Moulders with 600 to 850 t presses keep asking us for a take-out robot. At the moment someone opens the gate and lifts out big, hot parts by hand. I want a single-arm robot with three programmable axes that bolts on top of the fixed platen, reaches down into the open mould, takes the part, turns it face down and sets it down beside the press. It carries 15 kg, tool and moulding together, with their centre up to 150 mm off the tool flange. Travels are 2200 mm across the press, 1100 mm along it and 1500 mm down, plus a 90 degree flip. On an 850 mm drop the press may wait 3 s for us at most. The tool has to come back to the same spot within 0.5 mm. It runs round the clock, a shot a minute, in halls that reach 40 °C.

The platen has four M20 threads, 30 mm deep, on 470 mm across the press by 184 mm along it. Nothing may stand on the floor. Stay below 2.2 m above the platen because of the crane, within 4 m across the press, and under 500 kg so that a half-tonne hoist can lift it. There is 220 V single-phase, 2.8 kW, and air at 0.49 MPa. The press talks Euromap 67. The tool needs two vacuum and two gripper circuits. At an emergency stop or a power cut the arm must not drop, the wrist must not swing and the tool must keep its part.

We'll build 60 a year, and I'd like parts and labour under 14,000 euros each. We're a sheet-metal and machine shop. There is 10,000 euros for special tooling in all, and two fitters to put robots together.

The designer's answer:

**What the far corner of the stroke does**

The worst case is the carriage at the far end of its 2200 mm, with the arm at the tip of its 1100 mm. I estimate the saddle at 29 kg, the arm's first stage at 22 kg and its second stage with the wrist at 10.5 kg. With 15 kg on the tool that makes 76.5 kg, about 1.45 m ahead of the beam's middle. It gives 76.5 x 9.81 x 1.45 = 1.1 kN m. The frame that carries it, about 61 kg centred 0.7 m out, adds 0.4 kN m. So the beam must take 1.5 kN m of twist, and about 177 kg moves along it.

**Hanging it all from four bolts**

A second leg under the far end would be the easy support, but the floor must stay clear. So a welded pedestal stands on the platen, and its gusset runs out under the beam to x = 1413, about three fifths of the beam's length. The worst platen bolt sees about 9 kN from both tipping moments, little for an M20.

Because of the twist, the beam is a closed steel tube, 240 x 160 x 5. At full traverse the carriage's middle is 737 mm past the support. The tube's torsion constant is about 34 million mm4, so this free length turns 0.0004 rad, or 0.6 mm at the arm. The pedestal's own twist comes on top. Slit along its length, the same tube would be about a thousand times softer. An aluminium tube of that size would twist three times as far and cost more. Six bulkheads keep the section square.

Two size 25 rails lie 184 mm apart on top. The twist loads them with 1.5 / 0.184 = 8.2 kN. Three long blocks a rail bring that to about 3 kN each with the weight, against a rating of 32.7 kN.

**Reaching over the mould**

One way is a beam that slides through the carriage with the arm on its nose. At home its tail would stick out 1100 mm behind, over the injection unit. I choose a fixed frame of two 60 x 120 x 4 tubes with the saddle running on top. The arm passes through the 245 mm between them.

The left tube takes about two thirds of the 750 N. It bends 0.7 mm at full reach, at a root stress near 15 MPa. Stiffness sets its size, not strength.

**1500 mm down under a 2.2 m ceiling**

The upper guide block that holds the arm sits 1060 mm above the platen. A one-piece arm must still reach that block when it is fully down, so when up it would stand about 2.6 m high. That is too tall.

The arm therefore has two stages of 750 mm. An endless belt round two pulleys on the first stage is clamped to the saddle on one run and to the second stage on the other, so the second stage goes twice as far. The highest point, the arm's cable chain, is at 1.91 m.

Both stages are aluminium extrusions with screw ports drawn in, and the first also has the ribs that locate the guide rails. Their two dies are the main special tooling, next to some drilling jigs.

**Motors, belts and a rack**

Each axis has a servo motor and a 10:1 reducer, taken at 94% efficiency.

- Traverse: 750 W, 2.39 N m on a pulley of 81.5 mm pitch diameter gives 550 N and 1.28 m/s. Moving 177 kg at 3 m/s² needs 530 N, and the peak is 1650 N. The motor rides on the carriage and climbs along a fixed open belt. A rack this long would have to be joined from lengths.
- Crosswise: 400 W on a 60 mm pinion gives 395 N. Moving 76.5 kg at 5 m/s² needs 383 N. Here one rack of 1194 mm does, and it needs no tensioner at the frame's free tip.
- Vertical: 1.5 kW gives 1255 N at the first stage. Holding the loaded arm takes 22 x 9.81 + 2 x 25.5 x 9.81 = 716 N, because the second stage counts double. The 8 N m motor brake holds 8 x 10 / 0.0357 = 2240 N.

The two drive belts bend backward round plain 80 mm idlers, the least that their steel cords allow.

**A wrist that stays where it is**

A fourth servo would flip the tool, but it costs a motor, a drive and more cable in the arm. The price aim decides for an air cylinder of 63 mm bore. It pushes 1530 N at 0.49 MPa.

Facing the mould, 15 kg at 180 mm from the pivot asks 26 N m, and 41 N m while the wrist accelerates at 5.4 m/s². So the crank gives that position its longer lever, 34 mm against 24. After friction that leaves about 45 N m.

A closed-centre valve traps the air at a stop, so the wrist stays put at either end of its swing, though facing the mould only until that air leaks away. The two vacuum valves are normally open, so suction stays on without power for as long as the hall's air lasts. The two gripper valves are normally closed, for grippers that close by spring and take air only to open. Grippers that close by air would let go at a power cut and must not be used.

**What a sheet-metal and machine shop makes of it**

Sixty a year pays for no castings. Pedestal, beam and frame are S235 plate, flat bar and tube, cut, welded, and only then ground, drilled and reamed on their joint faces and rail seats. Welding distortion stays out of the guides that way.

Carriage, saddle, motor brackets and most of the wrist are milled from 6061. Cabinet, hood and chain trays are bent sheet. Guides, motors, reducers, belts, rack, cylinder and electrics are bought, except for one junction board of our own.

**Cables, air, oil and the stop circuit**

The cabinet hangs on the beam's near end, where its weight works against the overhang. Cables and the air hose run inside the beam, through one chain behind it, inside the left frame tube, through a second chain to the saddle and a third to the arm. The hollow second stage leads them to the wrist.

The press plugs into a rectangular socket in the cabinet's wall, under the beam. It has all 50 poles of Euromap 67's standard plug; a round M22 socket has 24 and can't carry every signal. It is screwed on before the cabinet goes on the beam, while its screws are easy to reach. Its cut-out of 50 x 78 is to be checked against the maker's drawing before cabinet walls are cut.

A stop cuts the flip valve at once and tells the drives to brake. After 0.5 s torque, brake supply and contactors drop out. A hand pump oils every guide block except the second stage's two.

**Order of assembly and service**

The beam is dowelled on the pedestal, then rails, carriage and frame follow. The arm is built on a bench and lowered in with the saddle, so two fitters can work side by side. Wrist, chains, hood and cabinet come last. Belts are tensioned by jack screws and then locked. The hood comes off with four screws to reach valves and board.

**Check against the brief**

- Payload: the three axes carry 15 kg. The flip's 45 N m against 41 rests on an estimated friction and is to be tested.
- Strokes: 2200, 1100 and 1500 mm and 90 degrees are met. On the traverse the buffers stand 17 mm past each end.
- Press waiting time: 0.8 s down, 0.35 s for 150 mm in, 0.3 s to grip, 0.35 s out and 0.8 s up make 2.6 s of the 3 s. To be tested, because the frame must also stop swaying. If that takes more than the 0.4 s left, it needs stiffer tubes.
- Return within 0.5 mm: not shown. The play of reducers and rack and the stretch of the belts have to be added up. To be tested.
- A shot a minute round the clock: the traverse blocks do about 2300 km a year against a calculated 65,000 km. The other guides and the reducers are still to be calculated. Belts and wrist bushes are to be tested.
- Hall at 40 °C: drive losses of about 130 W, 5% of the motors' power, and some 65 m³/h through the filters suggest 6 K more inside the cabinet, before braking resistors and 24 V supply add their heat. The total has to be worked out and compared with what the drives allow. To be tested.
- Platen threads: met, the bolts reach 25.5 mm in.
- Floor clear: met, only the platen carries the robot.
- Height: met, 1.91 m of 2.2 m.
- Length across the press: met, 3.51 m of 4 m.
- Mass: met, about 420 kg of 500 kg.
- Supply: the motors' rated powers add up to 2.65 kW before losses, so the three axes must not all pull at full load together. With 2.8 kW to draw on, the controller's program has to prevent that. To be tested.
- Air at 0.49 MPa: the flip is sized for that pressure at the cylinder, so any loss in regulator and hoses eats into its margin. Below about 0.45 MPa it misses the 41 N m, and the lift must slow down or the cylinder grow. To be tested.
- Euromap 67: met, the controller has the interface and the press socket has 50 poles for the standard plug's 50. To be tested with each press.
- Four tool circuits: met, two vacuum generators and two gripper outlets, each with its own valve.
- Stop and power cut: met for the arm by the brake, 2240 N against 716 N, as long as both belts hold (step 1), and for the tool's part by the normally open vacuum valves and spring-closed grippers while the air supply lasts; if the compressor stops too, the vacuum goes, and a part that the grippers can't hold alone falls. That is a miss (step 4). The wrist stays at either end of its swing once the arm stands still, but facing the mould only until the air leaks off, which the rod lock must cure; caught in mid-swing, or when the brake catches a fast drop, it can spring on the trapped air, a miss as well (step 3). To be tested.
- Cost: not costed. Parts and hours have to be priced against the 14,000 euros before release. The air flip, the welded tube and plate, and having only two dies serve it.
- Tooling: not costed, two extrusion dies and the drilling jigs. Quotes are needed to hold against the 10,000 euros.
- Two fitters: not shown. Sixty a year is more than one robot a week, and the hours for one are still to be estimated.

Weak spots I accept:

- The flip has only 4 N m in hand during a hard lift, so heavy, deep parts need gentler acceleration. A lift of 1 s asks 36 N m and makes the press wait 2.8 s. If tests show that the flip can't do even that, it needs a larger bore.
- Frame bending and beam twist add up to about 1.3 mm of sag, which changes with reach, and the pedestal's twist adds to it.
- At full crosswise reach the chain's loop runs about 340 mm past its tray.
- Two guide blocks are greased by hand.

**What I do next**

The model that follows has none of these changes yet. All four hold up its release.

1. Nothing catches the arm if a belt breaks. Each stage needs a spring-closed clamp on its guide rail that grips with the motor brake at every stop; force and room are to be worked out.
2. The buffers take a slow overrun only, but at full speed the traverse brings 177 x 1.28² / 2 = 145 J. Work out shock absorbers and stops for each axis at full speed; beam, frame and arm may grow longer.
3. Add a spring-closed rod lock to the flip cylinder, sized for the jolt when the brake catches a fast drop and not just for the cylinder's 1530 N. It makes the wrist longer and heavier and takes one more hose through the arm.
4. Choose grippers that close by spring and hold the whole part even without suction. Their number and force are to be worked out for each moulding.

design.py (build123d, millimetres) builds the pieces and their assembly, and ends with product, the parts list, where each made piece names the folder of its shop programs. Its other words: bodies: what moves as one, the first standing still; joins: how the copies of a body hold; joints: a tree, each at 0 in the pose drawn; stops: copies that meet at the end of a range; loops: pins that close a linkage; couples: gears, screws, belts and cables; cables: drawn only; order: each copy with the way it comes from, and how far; show: about six seconds of the product at work; stands: false if it is held, hung or bolted down; mounted: what a wall, door or bench holds; slings: cloth or cord fast to two bodies; bends: pressed aside as the other moves; part_of: the larger machine; yearly: how many are made in a year; spec: the ratings, loads, sizes and flows of such a product; drives: what moves each axis; tools: tool points with their payload. Part 1 of 5:

FILE: design.py
"""Single-arm take-out robot with three servo axes, for injection moulding machines of 600 to 850 t.

The traverse runs along +x, the crosswise axis along -y and the two-stage arm along -z. Heights are taken from the foot's underside.
"""

import math
from contextlib import contextmanager

from build123d import *


UP, DOWN, RIGHT, LEFT, BACK, FRONT = (0, 0, 1), (0, 0, -1), (1, 0, 0), (-1, 0, 0), (0, 1, 0), (0, -1, 0)


def row(middle, count, pitch):
    return [middle + (k - (count - 1) / 2) * pitch for k in range(count)]


def grid(us, vs):
    return [(u, v) for u in us for v in vs]


def square(circle, u=0, v=0):
    """Four holes on a bolt circle, at 45 degrees."""
    return grid(row(u, 2, circle / math.sqrt(2)), row(v, 2, circle / math.sqrt(2)))


# ================================================================ sizes

TRAVERSE_STROKE, CROSSWISE_STROKE, VERTICAL_STROKE, FLIP_ANGLE, PAYLOAD = 2200, 1100, 1500, 90, 15

# Metric screws: pitch, ISO 273 clearance, counterbore, ISO 4762 head and key
PITCH = {3: 0.5, 4: 0.7, 5: 0.8, 6: 1, 8: 1.25, 10: 1.5, 12: 1.75, 20: 2.5}
CLEARANCE = {3: 3.4, 4: 4.5, 5: 5.5, 6: 6.6, 8: 9, 10: 11, 12: 13.5, 20: 22}
COUNTERBORE = {4: 8, 5: 10, 6: 11, 8: 15, 10: 18}
HEAD = {3: 5.5, 4: 7, 5: 8.5, 6: 10, 8: 13, 10: 16, 12: 18, 20: 30}
KEY = {3: 2.5, 4: 3, 5: 4, 6: 5, 8: 6, 10: 8, 12: 10, 20: 17}
BUTTON_HEADS = {4: (7.6, 2.2, 2.5), 5: (9.5, 2.75, 3), 6: (10.5, 3.3, 4)}  # ISO 7380: across, high, key
WASHER_BORE, WASHER_D, WASHER_T, NUT_FLATS = 8.4, 16, 1.6, 10  # ISO 7089 M8, ISO 7040 M6
LOCK_NUT = (13, 6.8)  # ISO 4032 M8: flats, height
DOWEL_D, FRAME_DOWEL_D, DOWEL_L = 10, 12, 24  # ISO 2338 m6
PIN_D, PIN_L, SMALL_DOWEL_D, SPINE_DOWEL_L, RACK_DOWEL_L = 4, 10, 6, 16, 32  # ISO 2338 m6
DOWEL_FIT = 0.02  # a dowel is pressed into a hole this much smaller, and slides into one this much larger
DOWEL_SEAT, FRAME_DOWEL_SEAT, SMALL_DOWEL_SEAT, PIN_SEAT = [round(d - DOWEL_FIT, 2) for d in (DOWEL_D, FRAME_DOWEL_D, SMALL_DOWEL_D, PIN_D)]
DOWEL_HOLE, FRAME_DOWEL_HOLE, SMALL_DOWEL_HOLE, PIN_HOLE = [round(d + DOWEL_FIT, 2) for d in (DOWEL_D, FRAME_DOWEL_D, SMALL_DOWEL_D, PIN_D)]
CLINCH_NUTS, CLINCH_H, CLINCH_SHANK = {4: (7.9, 5.4), 5: (8.7, 6.4)}, 2, 0.9  # body, and the hole in the sheet
NYLOC_H, NYLOC_THREAD, STUD_L, STUD_FLANGE, LUG_T, LUG_L = 7, 5.2, 16, (13, 1.5), 1.2, 20  # ISO 7040 M6, earthing stud M6, ring terminal

# Profile rails to ISO 12090 and their ball blocks; those of size 25 are long ones
RAIL_PITCH = 60
GUIDES = {
    25: dict(width=23, height=22, waist=16.6, screw=6, hole=7, head=11, sink=9, top=40, gap=5.5, block=(104.6, 48), steel=78.6, holes=(50, 35), deep=8),
    20: dict(width=20, height=17.5, waist=14.6, screw=5, hole=6, head=9.5, sink=8.5, top=30, gap=4.6, block=(77.5, 44), steel=50.5, holes=(36, 32), deep=6),
}

# Timing belts, HTD 8M: pitch, tooth depth, pitch line above the land, thickness of the back
BELT_PITCH, BELT_TOOTH, BELT_LINE, BELT_BACK, BELT_SLACK = 8, 3.2, 0.7, 2.2, 0.6
DRIVE_BELT_W, LOOP_BELT_W = 40, 30
TRAVERSE_TEETH, VERTICAL_TEETH, LOOP_TEETH = 32, 28, 24
WHEEL_L, WHEEL_GAP = 46, 2  # all pulleys and idlers stand this far off their bracket
IDLER_D = 80  # the least that belts with high-flex steel cords may be bent backward round
TRAVERSE_IDLER_PITCH, VERTICAL_IDLER_PITCH = 104, 146  # the idlers are tucked in under their pulley
TRAVERSE_BIGHT_TEETH, VERTICAL_BIGHT_TEETH = 39, 20  # what each bight adds to its belt's length
BEARING_BORE, BEARING_RACES, BEARING_D, BEARING_W = 20, (27, 27.5), 42, 12  # 6004
BEARING_SEAT = BEARING_D - 0.015  # the outer rings turn under load, so they are pressed in
WHEEL_LIP, WHEEL_LIP_D = 3, 36  # the shoulder that the outer bearing stops on
AXLE_TIP, SPACER_D = 3.5, 26
AXLE_FOOT_D, AXLE_PLAY, AXLE_SEAT, AXLE_THREAD = 38, 0.03, 5, 22  # an M10 screw draws each axle's foot into a recess of its bracket
CIRCLIPS = {20: (19, 1.2, 1.3), 16: (15.2, 1, 1.1)}  # DIN 471: groove, thickness, groove width
SPACER_L = WHEEL_L - WHEEL_LIP - 2 * BEARING_W
CLAMP_L, CLAMP_T, CLAMP_EDGE, CLAMP_GROOVE, CLAMP_DEPTH, CLAMP_CAP_T = 48, 15, 12, 5, 3.4, 6
JACK_PITCH, JACK_Z, JACK_GAP = 20, 5.8, 8  # two jack screws draw each tensioning clamp toward its stop or cap
TAIL_L, TAIL_SLOTS, TAIL_TRAVEL = 48, (13, 36), 4  # then two M8 screws lock it down through the slots in its tail
BIGHT_RISE = CLAMP_T + 2 * BELT_BACK + 0.1 + IDLER_D / 2  # idlers' axes above the face that carries the clamps
BRACKET_T, SPIGOT_SEAT, SHAFT_PORT_D = 16, 4, 40  # of the motor brackets
AXLE_GRIP = BRACKET_T - AXLE_SEAT  # under the head of each axle's screw


def pulley_radius(teeth):
    return round(teeth * BELT_PITCH / (2 * math.pi) - BELT_LINE, 1)


def clamp_holes(belt):
    return grid(row(0, 2, 4 * BELT_PITCH), row(0, 2, belt + 14))


# Servo motors and planetary reducers by flange size, to the makers' common interface
RATIO = 10
MOTORS = {
    100: dict(spigot=95, circle=115, screw=6, shaft=24, key=8, reach=45),
    80: dict(spigot=70, circle=90, screw=6, shaft=19, key=6, reach=35),
    60: dict(spigot=50, circle=70, screw=5, shaft=14, key=5, reach=30),
}
LARGE_REDUCER = dict(body=80, length=108, spigot=60, circle=70, screw=6, shaft=20, key=6, shoulder=18, seat=45)
REDUCERS = {100: LARGE_REDUCER, 80: LARGE_REDUCER, 60: dict(body=60, length=80, spigot=40, circle=52, screw=5, shaft=14, key=5, shoulder=21, seat=21)}
MOTOR_FLANGE, ADAPTER_L, ENCODER_L, BRAKE_L, PLUG_H, UNIT_THREAD = 10, 34, 26, 38, 16, 12
KEYS = {100: (32, 3.5), 80: (32, 3.5), 60: (16, 3)}  # DIN 6885: length, depth in the shaft
STATOR_L = {750: 104, 400: 80, 1500: 128}  # by watts
END_WASHER_D, END_WASHER_T = 26, 3
BUFFER_D, LARGE_BUFFER_D, BUFFER_L, BUFFER_STUD = 20, 25, 20, 12
CLIP_D, CLIP_T, CLIP_W, CLIP_REACH = 20, 1.5, 10, 18  # cable clip: bore, wall, width, and from its screw to the bundle
CLIP_Z = CLIP_D / 2 + CLIP_T
GROMMET_WALL, GROMMET_LIP, GROMMET_LIP_T = 2.5, 1, 2.5

# Pedestal
FOOT_X, FOOT_L, FOOT_W, FOOT_T = -10, 540, 230, 19.5
FOOT_HOLES, PLATEN_BOLT_L = grid(row(0, 2, 470), row(0, 2, 184)), 45
LIFT = Pos(0, 0, PLATEN_BOLT_L - FOOT_T)  # the bolts reach so far into the press's platen
PEDESTAL_W, SIDE_T, WEB_T, WEB_RECESS = 140, 6, 5, 15
PEDESTAL_H, PEDESTAL_LEFT, PEDESTAL_RIGHT = 393.5, -264, 252
WAIST_X, WAIST_Z, SHOULDER_Z = -214, 208, 305
GUSSET_TIP, GUSSET_ROOT_Z, GUSSET_ANGLE, GUSSET_R = 1413, 118, 10.4, 100
RIB_XS, GUSSET_RIB_X, GUSSET_RIB_H = (-200, 60), 700, 160
FLANGE_Z, FLANGE_T, FLANGE_W, FLANGE_FROM, FLANGE_TO = FOOT_T + PEDESTAL_H, 14.5, 230, -275, 1420
FLANGE_WINDOWS = ((-170, 30), (95, 670), (735, 1340))
PAD_Y, PAD_W, PAD_T = 92, 30, 7.5
FLANGE_XS, FLANGE_DOWEL_XS = row(578, 5, 405), (-130, 1280)

# Traverse beam
BEAM_Z, BEAM_H, BEAM_W, BEAM_WALL, BEAM_R = FLANGE_Z + FLANGE_T + PAD_T, 160, 240, 5, 10
BEAM_FROM, BEAM_TO, BEAM_END_T = -422, 2550, 8
BEAM_TOP, BEAM_MID = BEAM_Z + BEAM_H, BEAM_Z + BEAM_H / 2
SEAT_T, GRIND = 6, 0.5  # rail seats and joint faces are ground once their weldment is straightened
TRAVERSE_RAIL_X, TRAVERSE_RAIL_L, TRAVERSE_RAIL_Y, TRAVERSE_SEAT_W = 1010, 2820, 92, 35
TRAVERSE_RAIL_Z = BEAM_TOP + SEAT_T
TRAVERSE_RAIL_HOLES = row(0, 47, RAIL_PITCH)
TRAVERSE_PINS = grid(row(0, 6, 480), [(GUIDES[25]["width"] + PIN_D) / 2])  # the front rail is pushed against these; the carriage aligns the rear one
BULKHEAD_XS, BULKHEAD_T, BULKHEAD_PLAY, BULKHEAD_PORT_D = row(1343, 6, 480), 5, 0.5, 100  # they keep the tube square under the carriage
PLUG_D, PLUG_YS, PLUG_ZS = 14, row(0, 2, 90), row(0, 2, 56)  # plug welds through top, bottom and rear wall, ground flush
TRAVERSE_BELT_X, TRAVERSE_BELT_TEETH = 1027, 336
STOP_REACH = TRAVERSE_BELT_TEETH * BELT_PITCH / 2 + TAIL_L + JACK_GAP  # from the belt's middle to each stop
STOP_L, STOP_W, STOP_H, STOP_BUFFER_Z, STOP_FOOT = 40, 62, 67, 54, 20
STOP_HOLES, TAIL_HOLES = grid([11], row(0, 2, 42)), [(x - TAIL_L - JACK_GAP, 0) for x in TAIL_SLOTS]  # from the stop's face
STOP_PAD = (-60, 30, 70, 10)  # ends, width and thickness of a pad inside the beam that lengthens their threads
BEAM_CABLE_X, BEAM_AIR_X, BEAM_PORT_Z, CABLE_PORT_D, AIR_PORT_D = 1000, -340, BEAM_MID - 25, 50, 25
BEAM_END_YS = row(0, 2, 180)
BEAM_END_HOLES, BEAM_END_PORT_D, BEAM_EARTH, EARTH_PORT_D = grid(BEAM_END_YS, row(0, 2, 100)), 70, (44, 46), 44
CAP_T, CAP_R, CAP_TOP, CAP_PLAY = 2, 25, 172, 0.5
CAP_OUTLINE = ((2519, CAP_TOP), (2592, CAP_TOP), (2627, 137), (2579, -CAP_T), (2470, -CAP_T))  # heights above the beam's underside
CAP_HOLES = grid((2495, 2535), row(0, 2, 140))
FLAG_T, FLAG_H, FLAG_Y = 2, 24, 60
FLAG_HEEL, FLAG_SCREW, FLAG_WEB, FLAG_TOE = -27, -19.5, -8, 6  # from the switch's middle; its flat top is the target
# Middle, length and the play in their slots. The short flag marks the take-out zone and, by its edge, the origin; the long one the zone
# from 1200 beside the mould's middle, clear of tie bars and guard. Both are set to the press
ORIGIN_FLAG, ZONE_FLAG = (-177, 186, 20), (1945, 1030, 50)

# Cable chains: height, wall, and the nut plate in each end link
CHAIN_H, CHAIN_WALL, CHAIN_PITCH, CHAIN_NUT_T, CHAIN_END = 42, 1.3, 62, 6, 25
WIDE_CHAIN, NARROW_CHAIN = 64, 46
CHAIN_HOLE_PITCH = 24
TRAY_T, TRAY_LIP = 3, 30
TRAVERSE_CHAIN_Y, TRAVERSE_TRAY_Z, TRAVERSE_TRAY_W, TRAVERSE_TRAY_FROM, TRAVERSE_TRAY_TO = 250, 377, 110, 1080, 2542
TRAY_BRACKET_XS, TRAY_BRACKET_W, TRAY_BRACKET_T = (1110, 1390, 2445), 40, 8
TRAY_BRACKET_ZS, TRAY_SCREW_YS = (465, 510), row(TRAVERSE_CHAIN_Y, 2, 76)
TRAVERSE_CHAIN = dict(moving=(85, 690), bends=((175, 690), (560, 550)), loop=(1330, 475), fixed=(1215, TRAVERSE_TRAY_Z + TRAY_T + CHAIN_H / 2), turn=-1)

# Cabinet, about its own middle
CABINET_W, CABINET_D, CABINET_H, CABINET_T, CABINET_R = 440, 450, 550, 2, 22
CABINET_X, CABINET_Y, CABINET_Z = BEAM_FROM - BEAM_END_T - CABINET_W / 2, -40, 525
DOOR_H, DOOR_FLANGE, DOOR_GAP = 450, 26, 2
HINGE_Y, HINGE_ZS, HINGE_H, HINGE_LEAF, HINGE_T = -CABINET_D / 2 + DOOR_FLANGE + DOOR_GAP / 2, (-162, 162), 60, 25, 6
HINGE_HOLES, HINGE_PIN_OUT, KNUCKLE_D, DOOR_ANGLE = grid([16], row(0, 2, 36)), 7, 12, 90  # from the pin
LATCH_X, LATCH_W, LATCH_H, LATCH_CUTOUT, LATCH_HOLE_ZS = -149, 36, 162, (24, 124), (-72, 72)
KEEPER_Y, KEEPER_T, KEEPER_W, KEEPER_H, TONGUE_Z, TONGUE_L = -190.5, 3, 22, 80, 50, 58
DOOR_BUFFER, DOOR_BUFFER_L = (12, 28), 30  # on the keeper; the shut door squeezes it by 0.5
EARTH_STUD, DOOR_EARTH_STUD, BACKPLATE_EARTH = (60, -200), (170, -180), (-160, -160)
TIE_MOUNT_Y, TIE_MOUNT_Z, TIE_MOUNT_H, DOOR_SLACK = -140, -95, 6, 110  # the door's earth wire is tied on both sides of the hinge
LATCH_T, LATCH_DEPTH, TONGUE_DEPTH = 8, 24, -CABINET_D / 2 - KEEPER_Y
FAN_SPOTS, FAN_SIZE, FAN_T, FAN_PORT_D, FAN_PITCH, FILTER_T = grid((-105, 95), [105]), 120, 25, 108, 105, 12
PRESS_SOCKET, PRESS_SOCKET_CUTOUT, PRESS_SOCKET_FLANGE, PRESS_SOCKET_T = (10, -200), (50, 78), (60, 104), 3.5  # y and z on the beam's wall, then widths and heights
PRESS_SOCKET_HOLES, PRESS_SOCKET_OUT, PRESS_SOCKET_DEPTH = grid(row(0, 2, 32), row(0, 2, 92)), 28, 18  # the backplate must pass behind it
PANEL_FITTINGS = {"Pendant socket": (-150, -180, 22), "Signal gland": (-92, -236, 16), "Mains gland": (-120, -252, 16)}  # y, z, thread
CLEAT_T, CLEAT_W, CLEAT_LEG, CLEAT_DROP, CLEAT_YS = 5, 176, 55, 42, row(0, 2, 120)
CLEAT_HOLE_X, CLEAT_HOLE_Z = 38, 28
WALL_RIB_T, WALL_RIB_W, WALL_RIB_D = 3, 40, 20  # two channels lead the beam's screws into roof and floor
MAIN_SWITCH, MAIN_SWITCH_NECK, MAIN_SWITCH_SIZE = (60, 190), 22, 50  # y and z on the beam's wall, thread, body
REGULATOR_Y, REGULATOR_Z, REGULATOR_HOLE_YS = 180, -150, row(0, 2, 30)
BACKPLATE_W, BACKPLATE_H, BACKPLATE_T, BACKPLATE_POST = 390, 430, 4, 20
BACKPLATE_Y = CABINET_D / 2 - CABINET_T - BACKPLATE_POST - BACKPLATE_T
BACKPLATE_HOLES = grid(row(0, 2, 360), row(0, 2, 400))
EAR, EAR_T = 12, 3  # each unit on the backplate has an ear above and below
CABINET_UNITS = {  # width, height, depth, and the places of the copies
    "Traverse servo drive": (55, 150, 165, [(-125, 105)]),
    "Crosswise servo drive": (45, 150, 135, [(-55, 105)]),
    "Vertical servo drive": (80, 150, 175, [(25, 105)]),
    "Controller": (100, 150, 50, [(125, 105)]),
    "Noise filter": (55, 80, 40, [(-155, -60)]),
    "Breaker": (36, 80, 72, [(-100, -60)]),
    "Contactor": (45, 80, 86, [(-50, -60), (5, -60)]),
    "Safety relay": (45, 90, 112, [(60, -60)]),
    "Power supply": (63, 100, 112, [(130, -60)]),
    "Terminal strip": (260, 36, 40, [(0, -165)]),
}

# Traverse carriage and its drive
FRAME_LEFT, FRAME_RIGHT = -225, 140
FRAME_X = (FRAME_LEFT + FRAME_RIGHT) / 2
CARRIAGE_Z, CARRIAGE_T, CARRIAGE_W, CARRIAGE_RIGHT = TRAVERSE_RAIL_Z + GUIDES[25]["top"], 20.5, 236, 143
NOSE_LEFT, NOSE_LEFT_W, NOSE_RIGHT, NOSE_RIGHT_W = -336, 72, 190, 60  # the noses meet the buffers; the left one carries the oil pump
TRAVERSE_BLOCK_XS = row(FRAME_X, 3, 128)  # three a rail, for the frame's tilting moment
TRAVERSE_BLOCKS = grid(TRAVERSE_BLOCK_XS, row(0, 2, 2 * TRAVERSE_RAIL_Y))
WINDOW_L, WINDOW_FROM, WINDOW_TO, WINDOW_R = 192, -32, 54, 8.5  # for the belt's bight
FRAME_SCREWS, FRAME_DOWELS = grid(row(FRAME_X, 2, 155), (-100, -62, 68, 100)), ((-95, -80), (10, 80))
TRAVERSE_BRACKET_Y = WHEEL_L / 2 + WHEEL_GAP
TRAVERSE_IDLER_Z, TRAVERSE_PULLEY_Z = BEAM_TOP + BIGHT_RISE, 725
SHOULDER_L, SHOULDER_H, SHOULDER_SCREW_XS = 232, 22, row(0, 2, 213)  # of the traverse motor bracket
PUMP_X, PUMP_HOLES = -282, grid(row(0, 2, 60), row(0, 2, 56))
CARRIAGE_DISTRIBUTOR_X, DISTRIBUTOR_PITCH, FEW_PORTS, MANY_PORTS = -102, 16, 5, 7  # on the carriage's rear edge
SWITCH_W, SWITCH_L, SWITCH_HOLE_PITCH, SWITCH_HOLE_IN, SWITCH_GAP = 18, 28, 10.5, 4, 2.5  # square inductive switch

# Crosswise frame
BASE_Z, BASE_T, BASE_W = CARRIAGE_Z + CARRIAGE_T, 11.5, 230
MEMBER_Z, MEMBER_W, MEMBER_H, MEMBER_WALL, MEMBER_R = BASE_Z + BASE_T, 60, 120, 4, 8
MEMBER_TOP, FRAME_TIP, FRAME_END_T, FRAME_SLOT = MEMBER_Z + MEMBER_H, -1512, 8, (160, 46)
MEMBER_XS = (FRAME_LEFT + MEMBER_W / 2, FRAME_RIGHT - MEMBER_W / 2)
CROSSWISE_SEAT_W, CROSSWISE_RAIL_Y, CROSSWISE_RAIL_L, CROSSWISE_RAIL_Z = 40, -783, 1380, MEMBER_TOP + SEAT_T
CROSSWISE_RAIL_HOLES = row(CROSSWISE_RAIL_Y, 23, RAIL_PITCH)
CROSSWISE_PINS = grid([(GUIDES[20]["width"] + PIN_D) / 2], row(CROSSWISE_RAIL_Y, 4, 420))  # the left rail is pushed against these
BUMPER_L, BUMPER_POST, BUMPER_H, BUMPER_OFFSET, BUMPER_BUFFER_Z, BUMPER_FOOT = 28, (2, 35), 50, 21, 38, 10
BUMPER_HOLES = grid([10], (-12, 10))  # one screw through its foot, one through its post
REAR_BUMPER_Y, REAR_OVERRUN = -113, 6  # so far past the stroke's end the brace's nose meets the rear stop, before the motor meets the beam
MODULE, PINION_TEETH, PINION_W, RACK_TEETH, RACK_SIZE, RACK_Z = 2, 30, 22, 190, 24, 765
LEDGE_X, RACK_GAP = FRAME_LEFT + MEMBER_W, 1  # the gap lets the rack be set parallel to the rails
RACK_X = LEDGE_X + RACK_GAP  # its back
PINION_X, PINION_Y = RACK_X + RACK_SIZE - MODULE + MODULE * PINION_TEETH / 2, -158
RACK_L = RACK_TEETH * math.pi * MODULE
RACK_Y = PINION_Y - 88 * math.pi * MODULE  # its middle
RACK_HOLE_IN, RACK_HOLES, LEDGE_W, LEDGE_T, LEDGE_L = 8, row(0, 10, 125), 20, 10, 1200
RACK_DOWELS = row(0, 2, 1000)  # reamed through rack and ledge once the mesh is set
CROSSWISE_TRAY_Z, CROSSWISE_TRAY_W, CROSSWISE_TRAY_TO, CROSSWISE_TRAY_LIP = 688, 100, -130, 28
CROSSWISE_TRAY_HOLES, CROSSWISE_TRAY_HOLE_Z = row(-825, 5, 320), 38
MEMBER_PORT_Y, MEMBER_PORT_Z, MEMBER_PORT_D = -720, 762, 44  # the cables leave the left member here
CROSSWISE_CHAIN_X = -286
CROSSWISE_CHAIN = dict(moving=(-388, 1045), bends=((-490, 1045),), loop=(-1205, 794), fixed=(-900, CROSSWISE_TRAY_Z + TRAY_T + CHAIN_H / 2), turn=1)
TAB_L, TAB_W, TAB_T, TAB_HOLES = 60, 24, 3, (6, 17)  # flat steel flag for a switch
CROSSWISE_SWITCH_YS, CROSSWISE_TAB_Z = (-125, -165), 765
CROSSWISE_TAB_YS = (CROSSWISE_SWITCH_YS[0], CROSSWISE_SWITCH_YS[1] - CROSSWISE_STROKE)

# Hood and what it covers
HOOD_T, HOOD_FRONT, HOOD_REAR, HOOD_TOP, HOOD_R = 1.5, -90, 338, 1012, 150
HOOD_SKIRT_Z, HOOD_NOTCH_Y, HOOD_NOTCH_Z = 663, 181, 722
HOOD_SLOTS, HOOD_SLOT = grid(row(112, 3, 126), row(882, 6, 23.5)), (74, 7)
HOOD_SCREW = (-60, 749)
BEACON_X, BEACON_Y, BEACON_D, BEACON_HS, BEACON_HOLE_XS, BEACON_PORT_D = 10, -22, 58, (65, 70, 16), row(0, 2, 36), 14
DECK_T, DECK_FRONT, DECK_STEP, DECK_LIP, DECK_LIP_XS = 4, -60, (76, 40), 32, (-170, 30)
DECK_SCREWS = [*grid(MEMBER_XS, (-45, 25)), (MEMBER_XS[0], 95)]
DECK_PORT = (-150, 280, 56)  # x, y, diameter of the hole for leads and hoses
MANIFOLD_X, MANIFOLD_Y, MANIFOLD_H, MANIFOLD_HOLES, VALVE_XS = -60, 70, 24, grid(row(0, 2, 132), row(0, 2, 36)), row(0, 5, 23)
BOARD_X, BOARD_Y, BOARD_L, BOARD_W, BOARD_T, BOARD_POST = -25, 215, 140, 90, 1.6, 10
BOARD_HOLES = grid(row(0, 2, BOARD_L - 10), row(0, 2, BOARD_W - 10))
BOARD_OUTPUTS, BOARD_INPUTS = grid(row(7, 7, 16), [-37]), grid(row(-16, 6, 13), [37])  # plugs for six solenoids and the beacon, and for six switches
BOARD_WRIST_PLUG, BOARD_BUS_PLUG, BOARD_SUPPLY_PLUG, BOARD_FLIP_PLUG = (40, 37), (0, 18), (-60, 0), (60, 16)
HANGER_T, HANGER_W, HANGER_HOLE_YS = 6, 50, (65, 95)  # carries the traverse chain's moving end

# Arm, front to back: second stage, carrier, guide, first stage, guide, spine
ARM_X, ARM_FRONT = -87, -378
TUBE_SIZE, TUBE_WALL, TUBE_THICK_WALL, TUBE_FROM, TUBE_TO = 60, 3.5, 7, 456, 1604
TUBE_Y = ARM_FRONT + TUBE_SIZE / 2
TUBE_RIB = (6, -5, 18)  # thickness and ends of the wall behind the switch tab
TUBE_PORTS, TUBE_HOSE_Z, TUBE_HOSE_D = ((-22, -22), (-22, 22), (23, -11), (23, 11)), 478, 26  # screw ports
CARRIER_Y, CARRIER_T, CARRIER_FROM, CARRIER_LEG_FROM, CARRIER_TO = ARM_FRONT + TUBE_SIZE, 8, 1320, 1400, 1602
STAGE_FRONT = CARRIER_Y + CARRIER_T + GUIDES[20]["top"]
STAGE_X, STAGE_W, STAGE_D, STAGE_WALL, STAGE_FROM, STAGE_TO = -53, 120, 40, 8, 557, 1878
STAGE_Y, STAGE_REAR = STAGE_FRONT + STAGE_D / 2, STAGE_FRONT + STAGE_D
STAGE_PORTS, STAGE_ROOMS = (-17, 13), ((-52, -24, 8, 8), (-10, 6, 8, 8), (20, 52, 13, 12))  # across the profile, each room with its front and rear wall
STAGE_RIB = (3, 2.5)  # each rail is pushed against a rib of the profile
STAGE_CAP_T, STAGE_CAP_REAR, STAGE_CAP_LIP = 12, -214, 20  # the lip keeps the second stage on its rail
MAIN_RAIL_Z, MAIN_RAIL_L, MAIN_BLOCK_ZS = 1217, 1300, (625, 1060)
FRONT_RAIL_Z, FRONT_RAIL_L, FRONT_BLOCK_ZS = 1105, 1080, (1362, 1570)
MAIN_RAIL_HOLES, FRONT_RAIL_HOLES = row(MAIN_RAIL_Z, 22, RAIL_PITCH), row(FRONT_RAIL_Z, 18, RAIL_PITCH)
COVER_T, COVER_LEFT, COVER_RIGHT, COVER_REAR, COVER_FRONT_X, COVER_SIDE_YS = 1.5, -30, 45, -290, -16, (-352, -304)
COVER_ZS = (STAGE_FROM - STAGE_CAP_T / 2, STAGE_TO + STAGE_CAP_T / 2)
VERTICAL_BELT_X, VERTICAL_BELT_TEETH = -23, 158  # its upper clamp is screwed fast against the top cap
VERTICAL_BELT_L = VERTICAL_BELT_TEETH * BELT_PITCH
VERTICAL_TAIL_Z = STAGE_TO - VERTICAL_BELT_L  # where the lower clamp's tail begins
LOOP_X, LOOP_Y, LOOP_ZS = -10, -347, (608, 1812)  # the doubling belt
LOOP_BACK = pulley_radius(LOOP_TEETH) + BELT_BACK + BELT_SLACK  # from the belt's middle to its back
CARRIER_FACE, ANCHOR_X = row(LOOP_X + BELT_SLACK, 2, 2 * LOOP_BACK)  # the faces that its two runs are clamped to
LOOP_CLAMP_ZS = (1505, 704)  # on the second stage, on the saddle
TENSIONER_W, TENSIONER_T, TENSIONER_BOSS, TENSIONER_TOE = 48, STAGE_FRONT - LOOP_Y - WHEEL_L / 2 - WHEEL_GAP, (-26, 42), -104
TENSIONER_HOLE_ZS = (-48, -84)  # between the belt's runs, clear of the pulley
TENSIONER_JACK, TENSIONER_SEAT, TENSIONER_TRAVEL = 20, 20, 6  # jack screw and screw seats, from the stage's face; travel each way
CARRIER_SCREWS = grid(row(LOOP_Y, 2, LOOP_BELT_W + 14), (1420, 1452, 1558, 1590))
TUBE_CAP_T, TUBE_CAP_RIGHT, TUBE_CAP_HOLE_XS = 16, 42, (21, 35)
STRAP_T, STRAP_W, STRAP_TOP, STRAP_HOLE_ZS = 5, 30, 1800, (1690, 1712)  # joins the arm's chain to the second stage
ARM_CHAIN = dict(moving=(ARM_X, 1680), bends=(), loop=(ARM_X - 71, 1819), fixed=(ARM_X - 142, 905), turn=1)
ARM_CHAIN_Y = ARM_FRONT + NARROW_CHAIN / 2

# Saddle
SADDLE_Z, SADDLE_T, SADDLE_FRONT, SADDLE_REAR = CROSSWISE_RAIL_Z + GUIDES[20]["top"], 20, -358, -100
SADDLE_TOP, SADDLE_MID = SADDLE_Z + SADDLE_T, SADDLE_Z + SADDLE_T / 2
CROSSWISE_BLOCKS = grid(MEMBER_XS, (-317, -141))
NOTCH_LEFT, NOTCH_RIGHT = -125, 50
SPINE_Y, SPINE_T, SPINE_LEFT, SPINE_FROM, SPINE_TO = STAGE_REAR + GUIDES[20]["top"], 20, -112, 580, 1105
SPINE_REAR, SPINE_SCREW_XS, SPINE_DOWEL_XS = SPINE_Y + SPINE_T, row(-72, 3, 18), row(-72, 2, 66)
VERTICAL_BRACKET_X = VERTICAL_BELT_X - WHEEL_L / 2 - WHEEL_GAP - BRACKET_T  # its left face, on the spine
VERTICAL_PULLEY_Y, VERTICAL_PULLEY_Z, VERTICAL_IDLER_Y = -149, 964, STAGE_REAR + BIGHT_RISE
VERTICAL_BRACKET_YS, VERTICAL_BRACKET_ZS = (-148, -114), row(VERTICAL_PULLEY_Z, 2, 58)  # screws into its foot, and through it into the spine
BRACE_X, BRACE_T, BRACE_D, BRACE_FROM = VERTICAL_BRACKET_X + BRACKET_T, 16, 56, 600  # its rear edge meets the buffer 1 past the stroke's end
BRACE_ZS, BRACE_YS, BRACE_NOSE = (620, 700, 785), (-168, -148), (684, 704)
BUNDLE_X, BUNDLE_YS, BUNDLE_CLIP_ZS = -175, (-235, -117, -160), (750, 660)  # the leads that go under the saddle are clipped on it, pass a slot and run down the brace
BUNDLE_SLOT_X, BUNDLE_SLOT, DRIP_D = -102, (52, 20), 4.2  # an oil line drips on the rack through a hole of its own
MOUNT_Z, MOUNT_SHELF, MOUNT_W, MOUNT_POST, MOUNT_HOLES = 745, 12, 62, (33, 48), grid([39.5], (-3, 23))  # about the pinion's axis
CHEEK_T, CHEEK_FRONT, CHEEK_REAR, CHEEK_FROM, CHEEK_SCREW_YS = 16, -380, -238, 578, (-340, -298, -256)
ANCHOR_T, ANCHOR_FOOT = 10, (-284, -245)
ANCHOR_HOLES = grid((-274, -255), row(LOOP_CLAMP_ZS[1], 2, 26))
BAR_T, BAR_W, BAR_HEAD_W, BAR_FROM, BAR_TO, BAR_SCREW_XS = 12, 13, 34, 585, 995, (-150, -134)
ARM_SWITCH_Z, ARM_DOWN_TAB_Z = 868, 1653  # the second is the heel of the tab for the arm's lower end
POST_T, POST_TOP, POST_YS, POST_FLANGES = 3, 1100, (ARM_FRONT - 7, -305), (22, 52)
POST_X = ARM_CHAIN["fixed"][0] - CHAIN_H / 2 - POST_T  # its outer face
POST_SCREWS, SHELF_YS = grid((-193, -150), [-338]), (-520, -335)
POST_FOOT_T, POST_PORT, POST_PORT_D, OIL_PORT, OIL_PORT_D = 8, (29, 20), 28, (52, -145), 11
GUARD_X, GUARD_T, GUARD_FRONT, GUARD_SCREWS = 14, 2, -218, grid([28], (-170, -120))
GUARD_SHOULDER, GUARD_EYE = 1005, (-198, 880)
GUARD_TOP, GUARD_ROOF = 1083, (-208, -156)  # its roof rises above the hood to cover the upper idler
DISTRIBUTOR_X, DISTRIBUTOR_Y, POST_DISTRIBUTOR = 110, -190, (-321, 955)

# Wrist, about the second stage's axis. The cylinder hangs from a head that swings on two pins, so that its rod takes no side load.
ADAPTER_T, ADAPTER_SIZE, ADAPTER_POCKET, ADAPTER_PLAY = 12, (100, 70), 2, 0.2  # the second stage's end sits in its pocket
ADAPTER_TOP = TUBE_FROM + ADAPTER_POCKET
FORK_GAP, FORK_T, FORK_W, FORK_TOP = 79, 10, 66, ADAPTER_TOP - ADAPTER_T
FORK_HOLES, FORK_PINS = grid(row(0, 2, FORK_GAP + FORK_T), row(0, 2, 48)), grid(row(0, 2, FORK_GAP + FORK_T), [12])
HEAD_T, HEAD_L, HEAD_W, HEAD_GAP, TRUNNION_SEAT = 16, FORK_GAP - 0.6, 78, 4, 13
HEAD_Z = FORK_TOP - HEAD_GAP - HEAD_T
TRUNNION_Z = HEAD_Z + HEAD_T / 2
CYLINDER_BORE, CYLINDER_SIZE, CYLINDER_L, CYLINDER_STROKE, CYLINDER_HOLES = 63, 77.5, 114, 60, grid(row(0, 2, 56.5), row(0, 2, 56.5))  # ISO 21287
ROD_D, ROD_OUT, ROD_THREAD, PORT_D, PORT_ZS = 16, 8, 16, 9.73, (16, 98)  # ports G1/8
PORT_WINDOW, PORT_SWING = (26, 16), 5  # in the left cheek
CRANK_Y, CRANK_Z = 24, 34  # the crank pin lies this far behind and above the pivot; facing the mould, the longer arm holds the load
PIVOT_Y, PIVOT_Z, PIVOT_D, PIVOT_PLAY = -CRANK_Y, 235, 16, 0.04
RESERVE = 1  # of the cylinder's stroke at each end, so that the stop screws end the cushioned swing
EYE_W, EYE_R, EYE_SHANK, EYE_THREAD, THIN_NUT = 14, 14, 48, 26, (16, 5)  # rod end ISO 12240-4 M10, locked against the rod by an ISO 4035 nut
EYE_L = HEAD_Z - CYLINDER_L - ROD_OUT - RESERVE - PIVOT_Z - CRANK_Z  # from the crank pin to the rod
PIN_PLAY, TRUNNION_BUSH_D, BUSH_PRESS, CRANK_PIN_L, SET_SCREW_L, CRANK_SCREW_X = 0.05, 12, 0.04, 70, 5, -22
BUSH_D, BUSH_L, BUSH_FLANGE_D, BUSH_FLANGE_T = 22, 16, 28, 3
FLIP_W, FLIP_R, FLIP_DROP, FLIP_HEEL = FORK_GAP - 2 * BUSH_FLANGE_T - 0.4, 17, 20, 46
TOOL_W, TOOL_FROM, TOOL_TO, TOOL_T = 100, -58, 74, 10
TOOL_SCREWS, TOOL_HOLES, TOOL_PINS = grid(row(0, 2, 40), (20, 38)), grid(row(0, 2, 76), row(6.5, 2, 80)), grid(row(0, 2, 76), [6.5])
TIE_SIZE, TIE_OFFSET, TIES = 16, 18, ((66, 7), (0, 50))  # the two bars that carry the stop screws, from the pivot
STOP_SCREW_L, STOP_TIP_D, STOP_TIP_L = 40, 13, 5  # in all, and its hardened head
BOX_Z, BOX_SIZE, BOX_HOLE_ZS, BOX_SOCKETS = 369, (30, 58, 16), row(0, 2, 48), grid(row(0, 2, 15), row(0, 3, 14))  # the wrist's switches and the tool's plug in here
EJECTOR_YS, EJECTOR_Z, EJECTOR_HOLE_ZS, EJECTOR_T, OUTLET_Z, OUTLET_HOLE_ZS = (-21, 21), 372, (-26, 26), 22, 372, (-30, 30)


# ================================================================ features

def tap_drill(m):
    return {8: 6.8, 12: 10.2}.get(m, m - PITCH[m])


def facing(origin, way, across=None):
    return Location(Plane(origin, x_dir=across, z_dir=way))


def on(way, level, points):
    """Places on the face that looks that way and lies at that level; a point gives the two other coordinates, in the order x, y, z."""
    k = [abs(v) for v in way].index(1)
    return [facing((*p[:k], level, *p[k:]), way) for p in points]


def within(frame, places):
    return [frame * place for place in places]


def shifted(points, u=0, v=0):
    return [(a + u, b + v) for a, b in points]


def drill(places, d, depth):
    with Locations(*places):
        Cylinder(d / 2, depth, align=(Align.CENTER, Align.CENTER, Align.MAX), mode=Mode.SUBTRACT)


def clear(places, m, depth):
    drill(places, CLEARANCE[m], depth)


def sink(places, m, depth, seat=None):
    """A counterbored hole for a cap screw; seat is the metal left under its head."""
    drill(places, COUNTERBORE[m], m + 0.5 if seat is None else depth - seat)
    clear(places, m, depth)


def tap(places, m, depth):
    """A blind thread; its drill goes three pitches deeper. A through thread is drawn as a plain hole."""
    drill(places, m, depth)
    drill(places, tap_drill(m), depth + 3 * PITCH[m])


def seat(places, d, depth, lead=0.5):
    """A reamed or bored hole with a lead-in."""
    drill(places, d, depth)
    with Locations(*places):
        Cone(d / 2, d / 2 + lead, lead, align=(Align.CENTER, Align.CENTER, Align.MAX), mode=Mode.SUBTRACT)


def block(x0, x1, y0, y1, z0, z1, mode=Mode.ADD):
    with Locations(((x0 + x1) / 2, (y0 + y1) / 2, (z0 + z1) / 2)):
        Box(abs(x1 - x0), abs(y1 - y0), abs(z1 - z0), mode=mode)


def boss(places, d, height, mode=Mode.ADD):
    with Locations(*places):
        Cylinder(d / 2, height, align=(Align.CENTER, Align.CENTER, Align.MIN), mode=mode)


def disc(d, z0, z1, mode=Mode.ADD):
    boss([Pos(0, 0, z0)], d, z1 - z0, mode)


def outline(*corners):
    """A sketch through corners (u, v) or (u, v, radius)."""
    area = sum(a[0] * b[1] - a[1] * b[0] for a, b in zip(corners, corners[1:] + corners[:1]))
    with BuildSketch() as sketch:
        Polygon(*[c[:2] for c in corners[::1 if area > 0 else -1]], align=None)
        for u, v, radius in (c for c in corners if len(c) > 2):
            fillet(sketch.vertices().sort_by_distance((u, v, 0))[0], radius)
    return sketch.sketch


def rounded(u0, u1, v0, v1, radius):
    return outline((u0, v0, radius), (u1, v0, radius), (u1, v1, radius), (u0, v1, radius))


def folded(t, *corners):
    """The section of a bent sheet. The corners lie on one face, the metal to their left; a third number is the inside radius, else 1.5 t."""
    points = [Vector(*c[:2]) for c in corners]
    ways = [(b - a).normalized() for a, b in zip(points, points[1:])]
    near, far = [], []
    for corner, point, a, b in zip(corners, points, ways[:1] + ways, ways + ways[-1:]):
        other, turn = point + Vector(-a.Y - b.Y, a.X + b.X) * (t / (1 + a.dot(b))), a.cross(b).Z
        inside = corner[2] if len(corner) > 2 else 1.5 * t
        near.append((point.X, point.Y, *[inside + t * (turn > 0)] * (abs(turn) > 1e-6)))
        far.append((other.X, other.Y, *[inside + t * (turn < 0)] * (abs(turn) > 1e-6)))
    return outline(*near, *far[::-1])


def along_x(sketch, x0, x1, mode=Mode.ADD):
    """Extrudes a sketch in y, z."""
    extrude(Plane.YZ.offset(x0) * sketch, x1 - x0, dir=RIGHT, mode=mode)


def along_y(sketch, y0, y1, mode=Mode.ADD):
    """Extrudes a sketch in x, z."""
    extrude(Plane.XZ.offset(-y0) * sketch, y1 - y0, dir=BACK, mode=mode)


def along_z(sketch, z0, z1, mode=Mode.ADD):
    extrude(Plane.XY.offset(z0) * sketch, z1 - z0, dir=UP, mode=mode)


def slots(points, length, width, rotation=0):
    with BuildSketch() as sketch:
        with Locations(*points):
            SlotOverall(length, width, rotation=rotation)
    return sketch.sketch


def hexagon(flats):
    with BuildSketch() as sketch:
        RegularPolygon(flats / 2, 6, major_radius=False)
    return sketch.sketch


def centred(w, h, radius):
    return rounded(-w / 2, w / 2, -h / 2, h / 2, radius)


def hollow_section(w, h, wall, radius):
    with BuildSketch() as sketch:
        RectangleRounded(w, h, radius)
        RectangleRounded(w - 2 * wall, h - 2 * wall, radius - wall, mode=Mode.SUBTRACT)
    return sketch.sketch


def block_holes(size, blocks, turned=False):
    """The screw holes over ball blocks that run along the first coordinate or, turned, along the second."""
    u, v = GUIDES[size]["holes"][::-1 if turned else 1]
    return [p for a, b in blocks for p in grid(row(a, 2, u), row(b, 2, v))]


def switch_holes(middle):
    return row(middle, 2, SWITCH_HOLE_PITCH)


def chain_holes(middle):
    return row(middle, 2, CHAIN_HOLE_PITCH)


def flag_holes(flag):
    _, length, play = flag
    count = 2 + length // 600
    return row(0, count, (length - 2 * play - 30) / (count - 1))


def distributor_holes(ports=FEW_PORTS):
    return grid([0], row(0, 2, ports * DISTRIBUTOR_PITCH + 20))


# ================================================================ pedestal: a welded box of laser-cut plate

def gusset_z(x):
    return GUSSET_ROOT_Z + (x - PEDESTAL_RIGHT) * math.tan(math.radians(GUSSET_ANGLE))


def make_foot():
    with BuildPart() as foot:
        along_z(centred(FOOT_L, FOOT_W, 5), 0, FOOT_T)
        clear(on(UP, FOOT_T, FOOT_HOLES), 20, FOOT_T)
    return foot.part


def make_pedestal_side():
    with BuildPart() as side:
        along_y(outline((PEDESTAL_LEFT, 0), (PEDESTAL_RIGHT, 0), (PEDESTAL_RIGHT, GUSSET_ROOT_Z, GUSSET_R), (GUSSET_TIP, gusset_z(GUSSET_TIP), 30), (GUSSET_TIP, PEDESTAL_H),
                        (PEDESTAL_LEFT, PEDESTAL_H), (PEDESTAL_LEFT, SHOULDER_Z, 100), (WAIST_X, WAIST_Z, 150)), -SIDE_T / 2, SIDE_T / 2)
    return side.part


def make_pedestal_web():
    root, tip, half = PEDESTAL_RIGHT - WEB_RECESS, GUSSET_TIP - WEB_RECESS, PEDESTAL_W / 2 - SIDE_T
    with BuildPart() as web:
        along_y(folded(WEB_T, (root, 0), (root, gusset_z(root) + WEB_RECESS, GUSSET_R + WEB_RECESS), (tip, gusset_z(tip) + WEB_RECESS), (tip, PEDESTAL_H)), -half, half)
    return web.part


def make_pedestal_rib(height=PEDESTAL_H):
    with BuildPart() as rib:
        block(-WEB_T / 2, WEB_T / 2, SIDE_T - PEDESTAL_W / 2, PEDESTAL_W / 2 - SIDE_T, -height, 0)
    return rib.part


def make_gusset_rib():
    return make_pedestal_rib(GUSSET_RIB_H)


def make_pedestal_flange():
    with BuildPart() as flange:
        along_z(rounded(FLANGE_FROM, FLANGE_TO, -FLANGE_W / 2, FLANGE_W / 2, 5), 0, FLANGE_T)
        for start, end in FLANGE_WINDOWS:
            along_z(rounded(start, end, -48, 48, 20), 0, FLANGE_T, Mode.SUBTRACT)
        clear(on(UP, FLANGE_T, grid(FLANGE_XS, (-PAD_Y, PAD_Y))), 12, FLANGE_T)
        drill(on(UP, FLANGE_T, grid(FLANGE_DOWEL_XS, [PAD_Y])), DOWEL_SEAT, FLANGE_T)
    return flange.part


# ================================================================ traverse beam

def stop_places():
    """The two stops face each other across the traverse belt."""
    return [Pos(TRAVERSE_BELT_X + STOP_REACH, 0, BEAM_TOP), Pos(TRAVERSE_BELT_X - STOP_REACH, 0, BEAM_TOP) * Rot(0, 0, 180)]


STOP_SCREWS, TAIL_SCREWS = ([(TRAVERSE_BELT_X + side * (STOP_REACH + x), y) for side in (-1, 1) for x, y in holes] for holes in (STOP_HOLES, TAIL_HOLES))
FLAG_SCREWS = [(flag[0] + x, side * (FLAG_Y + FLAG_SCREW)) for flag, side in ((ORIGIN_FLAG, -1), (ZONE_FLAG, 1)) for x in flag_holes(flag)]
CLEAT_SCREWS = grid([BEAM_FROM - BEAM_END_T + CLEAT_HOLE_X], CLEAT_YS)


def make_beam():
    with BuildPart() as beam:
        along_x(hollow_section(BEAM_W, BEAM_H, BEAM_WALL, BEAM_R), BEAM_FROM, BEAM_TO)
        top, bottom, rear = BEAM_H / 2, -BEAM_H / 2, BEAM_W / 2
        drill(on(UP, top, shifted(grid(TRAVERSE_RAIL_HOLES, (-TRAVERSE_RAIL_Y, TRAVERSE_RAIL_Y)), TRAVERSE_RAIL_X)), 6, BEAM_WALL)
        drill(on(UP, top, [(TRAVERSE_RAIL_X + x, side * (TRAVERSE_RAIL_Y - y)) for x, y in TRAVERSE_PINS for side in (-1, 1)]), CLEARANCE[PIN_D], BEAM_WALL)
        drill(on(UP, top, STOP_SCREWS + TAIL_SCREWS), 8, BEAM_WALL)
        plugged = BULKHEAD_XS[:-1]  # the last one is welded from the open end
        drill(on(UP, top, grid(plugged, PLUG_YS)) + on(DOWN, bottom, grid(plugged, PLUG_YS)) + on(BACK, rear, grid(plugged, PLUG_ZS)), PLUG_D, BEAM_WALL)
        drill(on(UP, top, FLAG_SCREWS) + on(DOWN, bottom, CAP_HOLES + CLEAT_SCREWS), 5, BEAM_WALL)
        drill(on(DOWN, bottom, grid(FLANGE_XS, (-PAD_Y, PAD_Y))), 12, BEAM_WALL)
        drill(on(DOWN, bottom, grid(FLANGE_DOWEL_XS, [PAD_Y])), DOWEL_D + 1, BEAM_WALL)
        drill(on(BACK, rear, shifted(grid(TRAY_BRACKET_XS, TRAY_BRACKET_ZS), 0, -BEAM_MID)), 5, BEAM_WALL)
        drill(on(BACK, rear, [(BEAM_CABLE_X, BEAM_PORT_Z - BEAM_MID)]), CABLE_PORT_D, BEAM_WALL)
        drill(on(BACK, rear, [(BEAM_AIR_X, BEAM_PORT_Z - BEAM_MID)]), AIR_PORT_D, BEAM_WALL)
    return beam.part


def make_beam_pad():
    with BuildPart() as pad:
        block(FLANGE_FROM, FLANGE_TO, -PAD_W / 2, PAD_W / 2, 0, PAD_T)
        drill(on(UP, PAD_T, grid(FLANGE_XS, [0])), 12, PAD_T)
        seat(on(DOWN, 0, grid(FLANGE_DOWEL_XS, [0])), DOWEL_HOLE, PAD_T)
    return pad.part


def make_stop_pad():
    start, end, width, t = STOP_PAD
    with BuildPart() as pad:
        block(start, end, -width / 2, width / 2, -t, 0)
        drill(on(UP, 0, STOP_HOLES + TAIL_HOLES), 8, t)
    return pad.part


def make_bulkhead():
    """It stands on the tube's floor and against its rear wall; the cables pass through it."""
    y, z = BEAM_W / 2 - BEAM_WALL, BEAM_H / 2 - BEAM_WALL
    with BuildPart() as plate:
        along_x(rounded(BULKHEAD_PLAY - y, y, -z, z - BULKHEAD_PLAY, BEAM_R), -BULKHEAD_T / 2, BULKHEAD_T / 2)
        drill(on(RIGHT, BULKHEAD_T / 2, [(0, 0)]), BULKHEAD_PORT_D, BULKHEAD_T)
    return plate.part

def make_traverse_rail_seat():
    with BuildPart() as strip:
        block(-TRAVERSE_RAIL_L / 2, TRAVERSE_RAIL_L / 2, -TRAVERSE_SEAT_W / 2, TRAVERSE_SEAT_W / 2, 0, SEAT_T)
        drill(on(UP, SEAT_T, grid(TRAVERSE_RAIL_HOLES, [0])), 6, SEAT_T)
        drill(on(UP, SEAT_T, TRAVERSE_PINS), PIN_SEAT, SEAT_T)
    return strip.part


def make_beam_end_plate():
    with BuildPart() as plate:
        along_x(centred(BEAM_W, BEAM_H, BEAM_R), 0, BEAM_END_T)
        drill(on(LEFT, 0, BEAM_END_HOLES), 8, BEAM_END_T)
        drill(on(LEFT, 0, [(0, 0)]), BEAM_END_PORT_D, BEAM_END_T)
    return plate.part


def make_end_cap_wrap():
    top, *bends, bottom = CAP_OUTLINE
    half = BEAM_W / 2 + CAP_PLAY
    with BuildPart() as wrap:
        along_y(folded(CAP_T, bottom, *[(*p, CAP_R - CAP_T) for p in bends[::-1]], top), -half, half)
        clear(on(DOWN, -CAP_T, CAP_HOLES), 5, CAP_T)
    return wrap.part


def make_end_cap_cheek():
    top, *bends, bottom = CAP_OUTLINE
    with BuildPart() as cheek:
        along_y(outline(top, *[(*p, CAP_R) for p in bends], bottom), -CAP_T / 2, CAP_T / 2)
    return cheek.part


def make_traverse_stop(jacks=True):
    """Carries a buffer on its face x = 0, and the belt's two jack screws."""
    with BuildPart() as stop:
        along_y(outline((0, 0), (STOP_L, 0), (STOP_L, STOP_H - 26), (STOP_L - 18, STOP_H), (0, STOP_H)), -STOP_W / 2, STOP_W / 2)
        sink(on(UP, STOP_H, STOP_HOLES), 8, STOP_H, STOP_FOOT)
        if jacks:
            clear(on(LEFT, 0, grid(row(0, 2, JACK_PITCH), [JACK_Z])), 6, STOP_L)
        tap(on(LEFT, 0, [(0, STOP_BUFFER_Z)]), 6, BUFFER_STUD + 2)
    return stop.part


def make_belt_clamp(belt=DRIVE_BELT_W, jacks=True, tail=0):
    """Six grooves take the belt's teeth."""
    end = CLAMP_L / 2 + tail
    with BuildPart() as clamp:
        along_z(rounded(-CLAMP_L / 2, end, -belt / 2 - CLAMP_EDGE, belt / 2 + CLAMP_EDGE, 2), 0, CLAMP_T)
        along_z(slots(grid(row(0, 6, BELT_PITCH), [0]), belt + CLAMP_GROOVE + 0.4, CLAMP_GROOVE, 90), CLAMP_T - CLAMP_DEPTH, CLAMP_T, Mode.SUBTRACT)
        drill(on(UP, CLAMP_T, clamp_holes(belt)), 5, CLAMP_T)
        if tail:
            along_z(slots(shifted(grid(TAIL_SLOTS, [0]), CLAMP_L / 2), CLEARANCE[8] + 2 * TAIL_TRAVEL, CLEARANCE[8]), 0, CLAMP_T, Mode.SUBTRACT)
        if jacks:
            tap(on(RIGHT, end, grid(row(0, 2, JACK_PITCH), [JACK_Z])), 6, 22)
    return clamp.part


def make_tensioning_clamp():
    return make_belt_clamp(tail=TAIL_L)


def make_loop_clamp():
    return make_belt_clamp(LOOP_BELT_W, False)


def make_clamp_cap():
    """Its lips guide the belt's edges, and stay 0.4 off the clamp so that the screws squeeze the belt."""
    lip, side = 0.4 - BELT_BACK, DRIVE_BELT_W / 2 + 0.1
    with BuildPart() as cap:
        along_z(centred(CLAMP_L, DRIVE_BELT_W + 2 * CLAMP_EDGE, 2), lip, CLAMP_CAP_T)
        block(-CLAMP_L / 2, CLAMP_L / 2, -side, side, lip, 0, Mode.SUBTRACT)
        clear(on(UP, CLAMP_CAP_T, clamp_holes(DRIVE_BELT_W)), 5, CLAMP_CAP_T - lip)
    return cap.part


def make_origin_flag(sizes=ORIGIN_FLAG):
    _, length, play = sizes
    with BuildPart() as flag:
        along_x(folded(FLAG_T, (FLAG_HEEL, 0), (FLAG_WEB, 0), (FLAG_WEB, FLAG_H - FLAG_T), (FLAG_TOE, FLAG_H - FLAG_T)), -length / 2, length / 2)
        along_z(slots(grid(flag_holes(sizes), [FLAG_SCREW]), CLEARANCE[5] + 2 * play, CLEARANCE[5]), 0, FLAG_T, Mode.SUBTRACT)
    return flag.part


def make_zone_flag():
    return make_origin_flag(ZONE_FLAG)


def make_tray_bracket():
    top, reach = TRAY_BRACKET_ZS[1] + 15 - TRAVERSE_TRAY_Z, TRAVERSE_CHAIN_Y + TRAVERSE_TRAY_W / 2 - BEAM_W / 2
    with BuildPart() as bracket:
        along_x(folded(TRAY_BRACKET_T, (0, top), (0, -TRAY_BRACKET_T), (reach, -TRAY_BRACKET_T)), -TRAY_BRACKET_W / 2, TRAY_BRACKET_W / 2)
        clear(on(FRONT, 0, shifted(grid([0], TRAY_BRACKET_ZS), 0, -TRAVERSE_TRAY_Z)), 5, TRAY_BRACKET_T)
        drill(on(UP, 0, shifted(grid([0], TRAY_SCREW_YS), 0, -BEAM_W / 2)), 5, TRAY_BRACKET_T)
    return bracket.part


def make_traverse_tray():
    half, end = TRAVERSE_TRAY_W / 2, TRAVERSE_TRAY_TO
    with BuildPart() as tray:
        along_x(folded(TRAY_T, (-half, TRAY_LIP), (-half, 0), (half, 0), (half, TRAY_LIP)), TRAVERSE_TRAY_FROM, end)
        along_y(outline((end, 12), (end, TRAY_LIP), (end - 60, TRAY_LIP)), -half, half, Mode.SUBTRACT)
        clear(on(UP, TRAY_T, shifted(grid(TRAY_BRACKET_XS, TRAY_SCREW_YS), 0, -TRAVERSE_CHAIN_Y)), 5, TRAY_T)
        clear(on(UP, TRAY_T, grid([TRAVERSE_CHAIN["fixed"][0] + CHAIN_END], chain_holes(0))), 5, TRAY_T)
    return tray.part


# ================================================================ cabinet

BEAM_IN_CABINET = (-CABINET_Y, BEAM_MID - CABINET_Z)
CABINET_SCREWS, CABINET_CLEAT_SCREWS = shifted(BEAM_END_HOLES, *BEAM_IN_CABINET), shifted(grid(CLEAT_YS, [BEAM_Z - CLEAT_HOLE_Z]), -CABINET_Y, -CABINET_Z)
FAN_SCREWS = [p for y, z in FAN_SPOTS for p in grid(row(y, 2, FAN_PITCH), row(z, 2, FAN_PITCH))]
PRESS_SOCKET_SCREWS = shifted(PRESS_SOCKET_HOLES, *PRESS_SOCKET)
UNIT_SCREWS = [(x, z + side * (h + EAR) / 2) for w, h, d, spots in CABINET_UNITS.values() for x, z in spots for side in (-1, 1)]


def hinge_screws(side):
    return [(HINGE_Y + side * y, z + middle) for middle in HINGE_ZS for y, z in HINGE_HOLES]


def trim_cabinet_wall():
    """Rounds a side wall's front corners and sets its edge back for the door."""
    x, y, z = CABINET_W / 2, CABINET_D / 2, CABINET_H / 2
    along_x(outline((-y, -z, CABINET_R), (y, -z), (y, z), (-y, z, CABINET_R)), -x, x, Mode.INTERSECT)
    block(-x, x, -y, DOOR_FLANGE + DOOR_GAP - y, -DOOR_H / 2 - DOOR_GAP, DOOR_H / 2 + DOOR_GAP, Mode.SUBTRACT)


def make_cabinet_body():
    """The rear wall and the wall that is bolted to the beam."""
    x, y, z, t = CABINET_W / 2, CABINET_D / 2, CABINET_H / 2, CABINET_T
    with BuildPart() as body:
        along_z(folded(t, (x, -y), (x, y), (t - x, y)), -z, z)
        trim_cabinet_wall()
        clear(on(RIGHT, x, CABINET_SCREWS), 8, t)
        drill(on(RIGHT, x, [BEAM_IN_CABINET]), BEAM_END_PORT_D, t)
        drill(on(RIGHT, x, shifted([BEAM_IN_CABINET], *BEAM_EARTH)), EARTH_PORT_D, t)
        drill(on(RIGHT, x, [MAIN_SWITCH]), MAIN_SWITCH_NECK + 0.4, t)
        drill(on(RIGHT, x, hinge_screws(1) + PRESS_SOCKET_SCREWS), CLINCH_NUTS[4][1], t)
        (u, v), (w, h) = PRESS_SOCKET, PRESS_SOCKET_CUTOUT
        along_x(rounded(u - w / 2, u + w / 2, v - h / 2, v + h / 2, 2), x - t, x, Mode.SUBTRACT)
        clear(on(RIGHT, x, CABINET_CLEAT_SCREWS + shifted(grid(REGULATOR_HOLE_YS, [0]), REGULATOR_Y, REGULATOR_Z)), 5, t)
        for *at, thread in PANEL_FITTINGS.values():
            drill(on(RIGHT, x, [at]), thread + 0.4, t)
        clear(on(BACK, y, BACKPLATE_HOLES), 6, t)
    return body.part


def make_wall_rib():
    """Its web lies on the wall, x = 0, under the heads of two of the beam's screws."""
    half, z = WALL_RIB_W / 2, CABINET_H / 2 - CABINET_T
    with BuildPart() as rib:
        along_z(folded(WALL_RIB_T, (-WALL_RIB_D, -half), (0, -half), (0, half), (-WALL_RIB_D, half)), -z, z)
        clear(on(RIGHT, 0, [(0, v) for _, v in CABINET_SCREWS[:2]]), 8, WALL_RIB_T)
    return rib.part
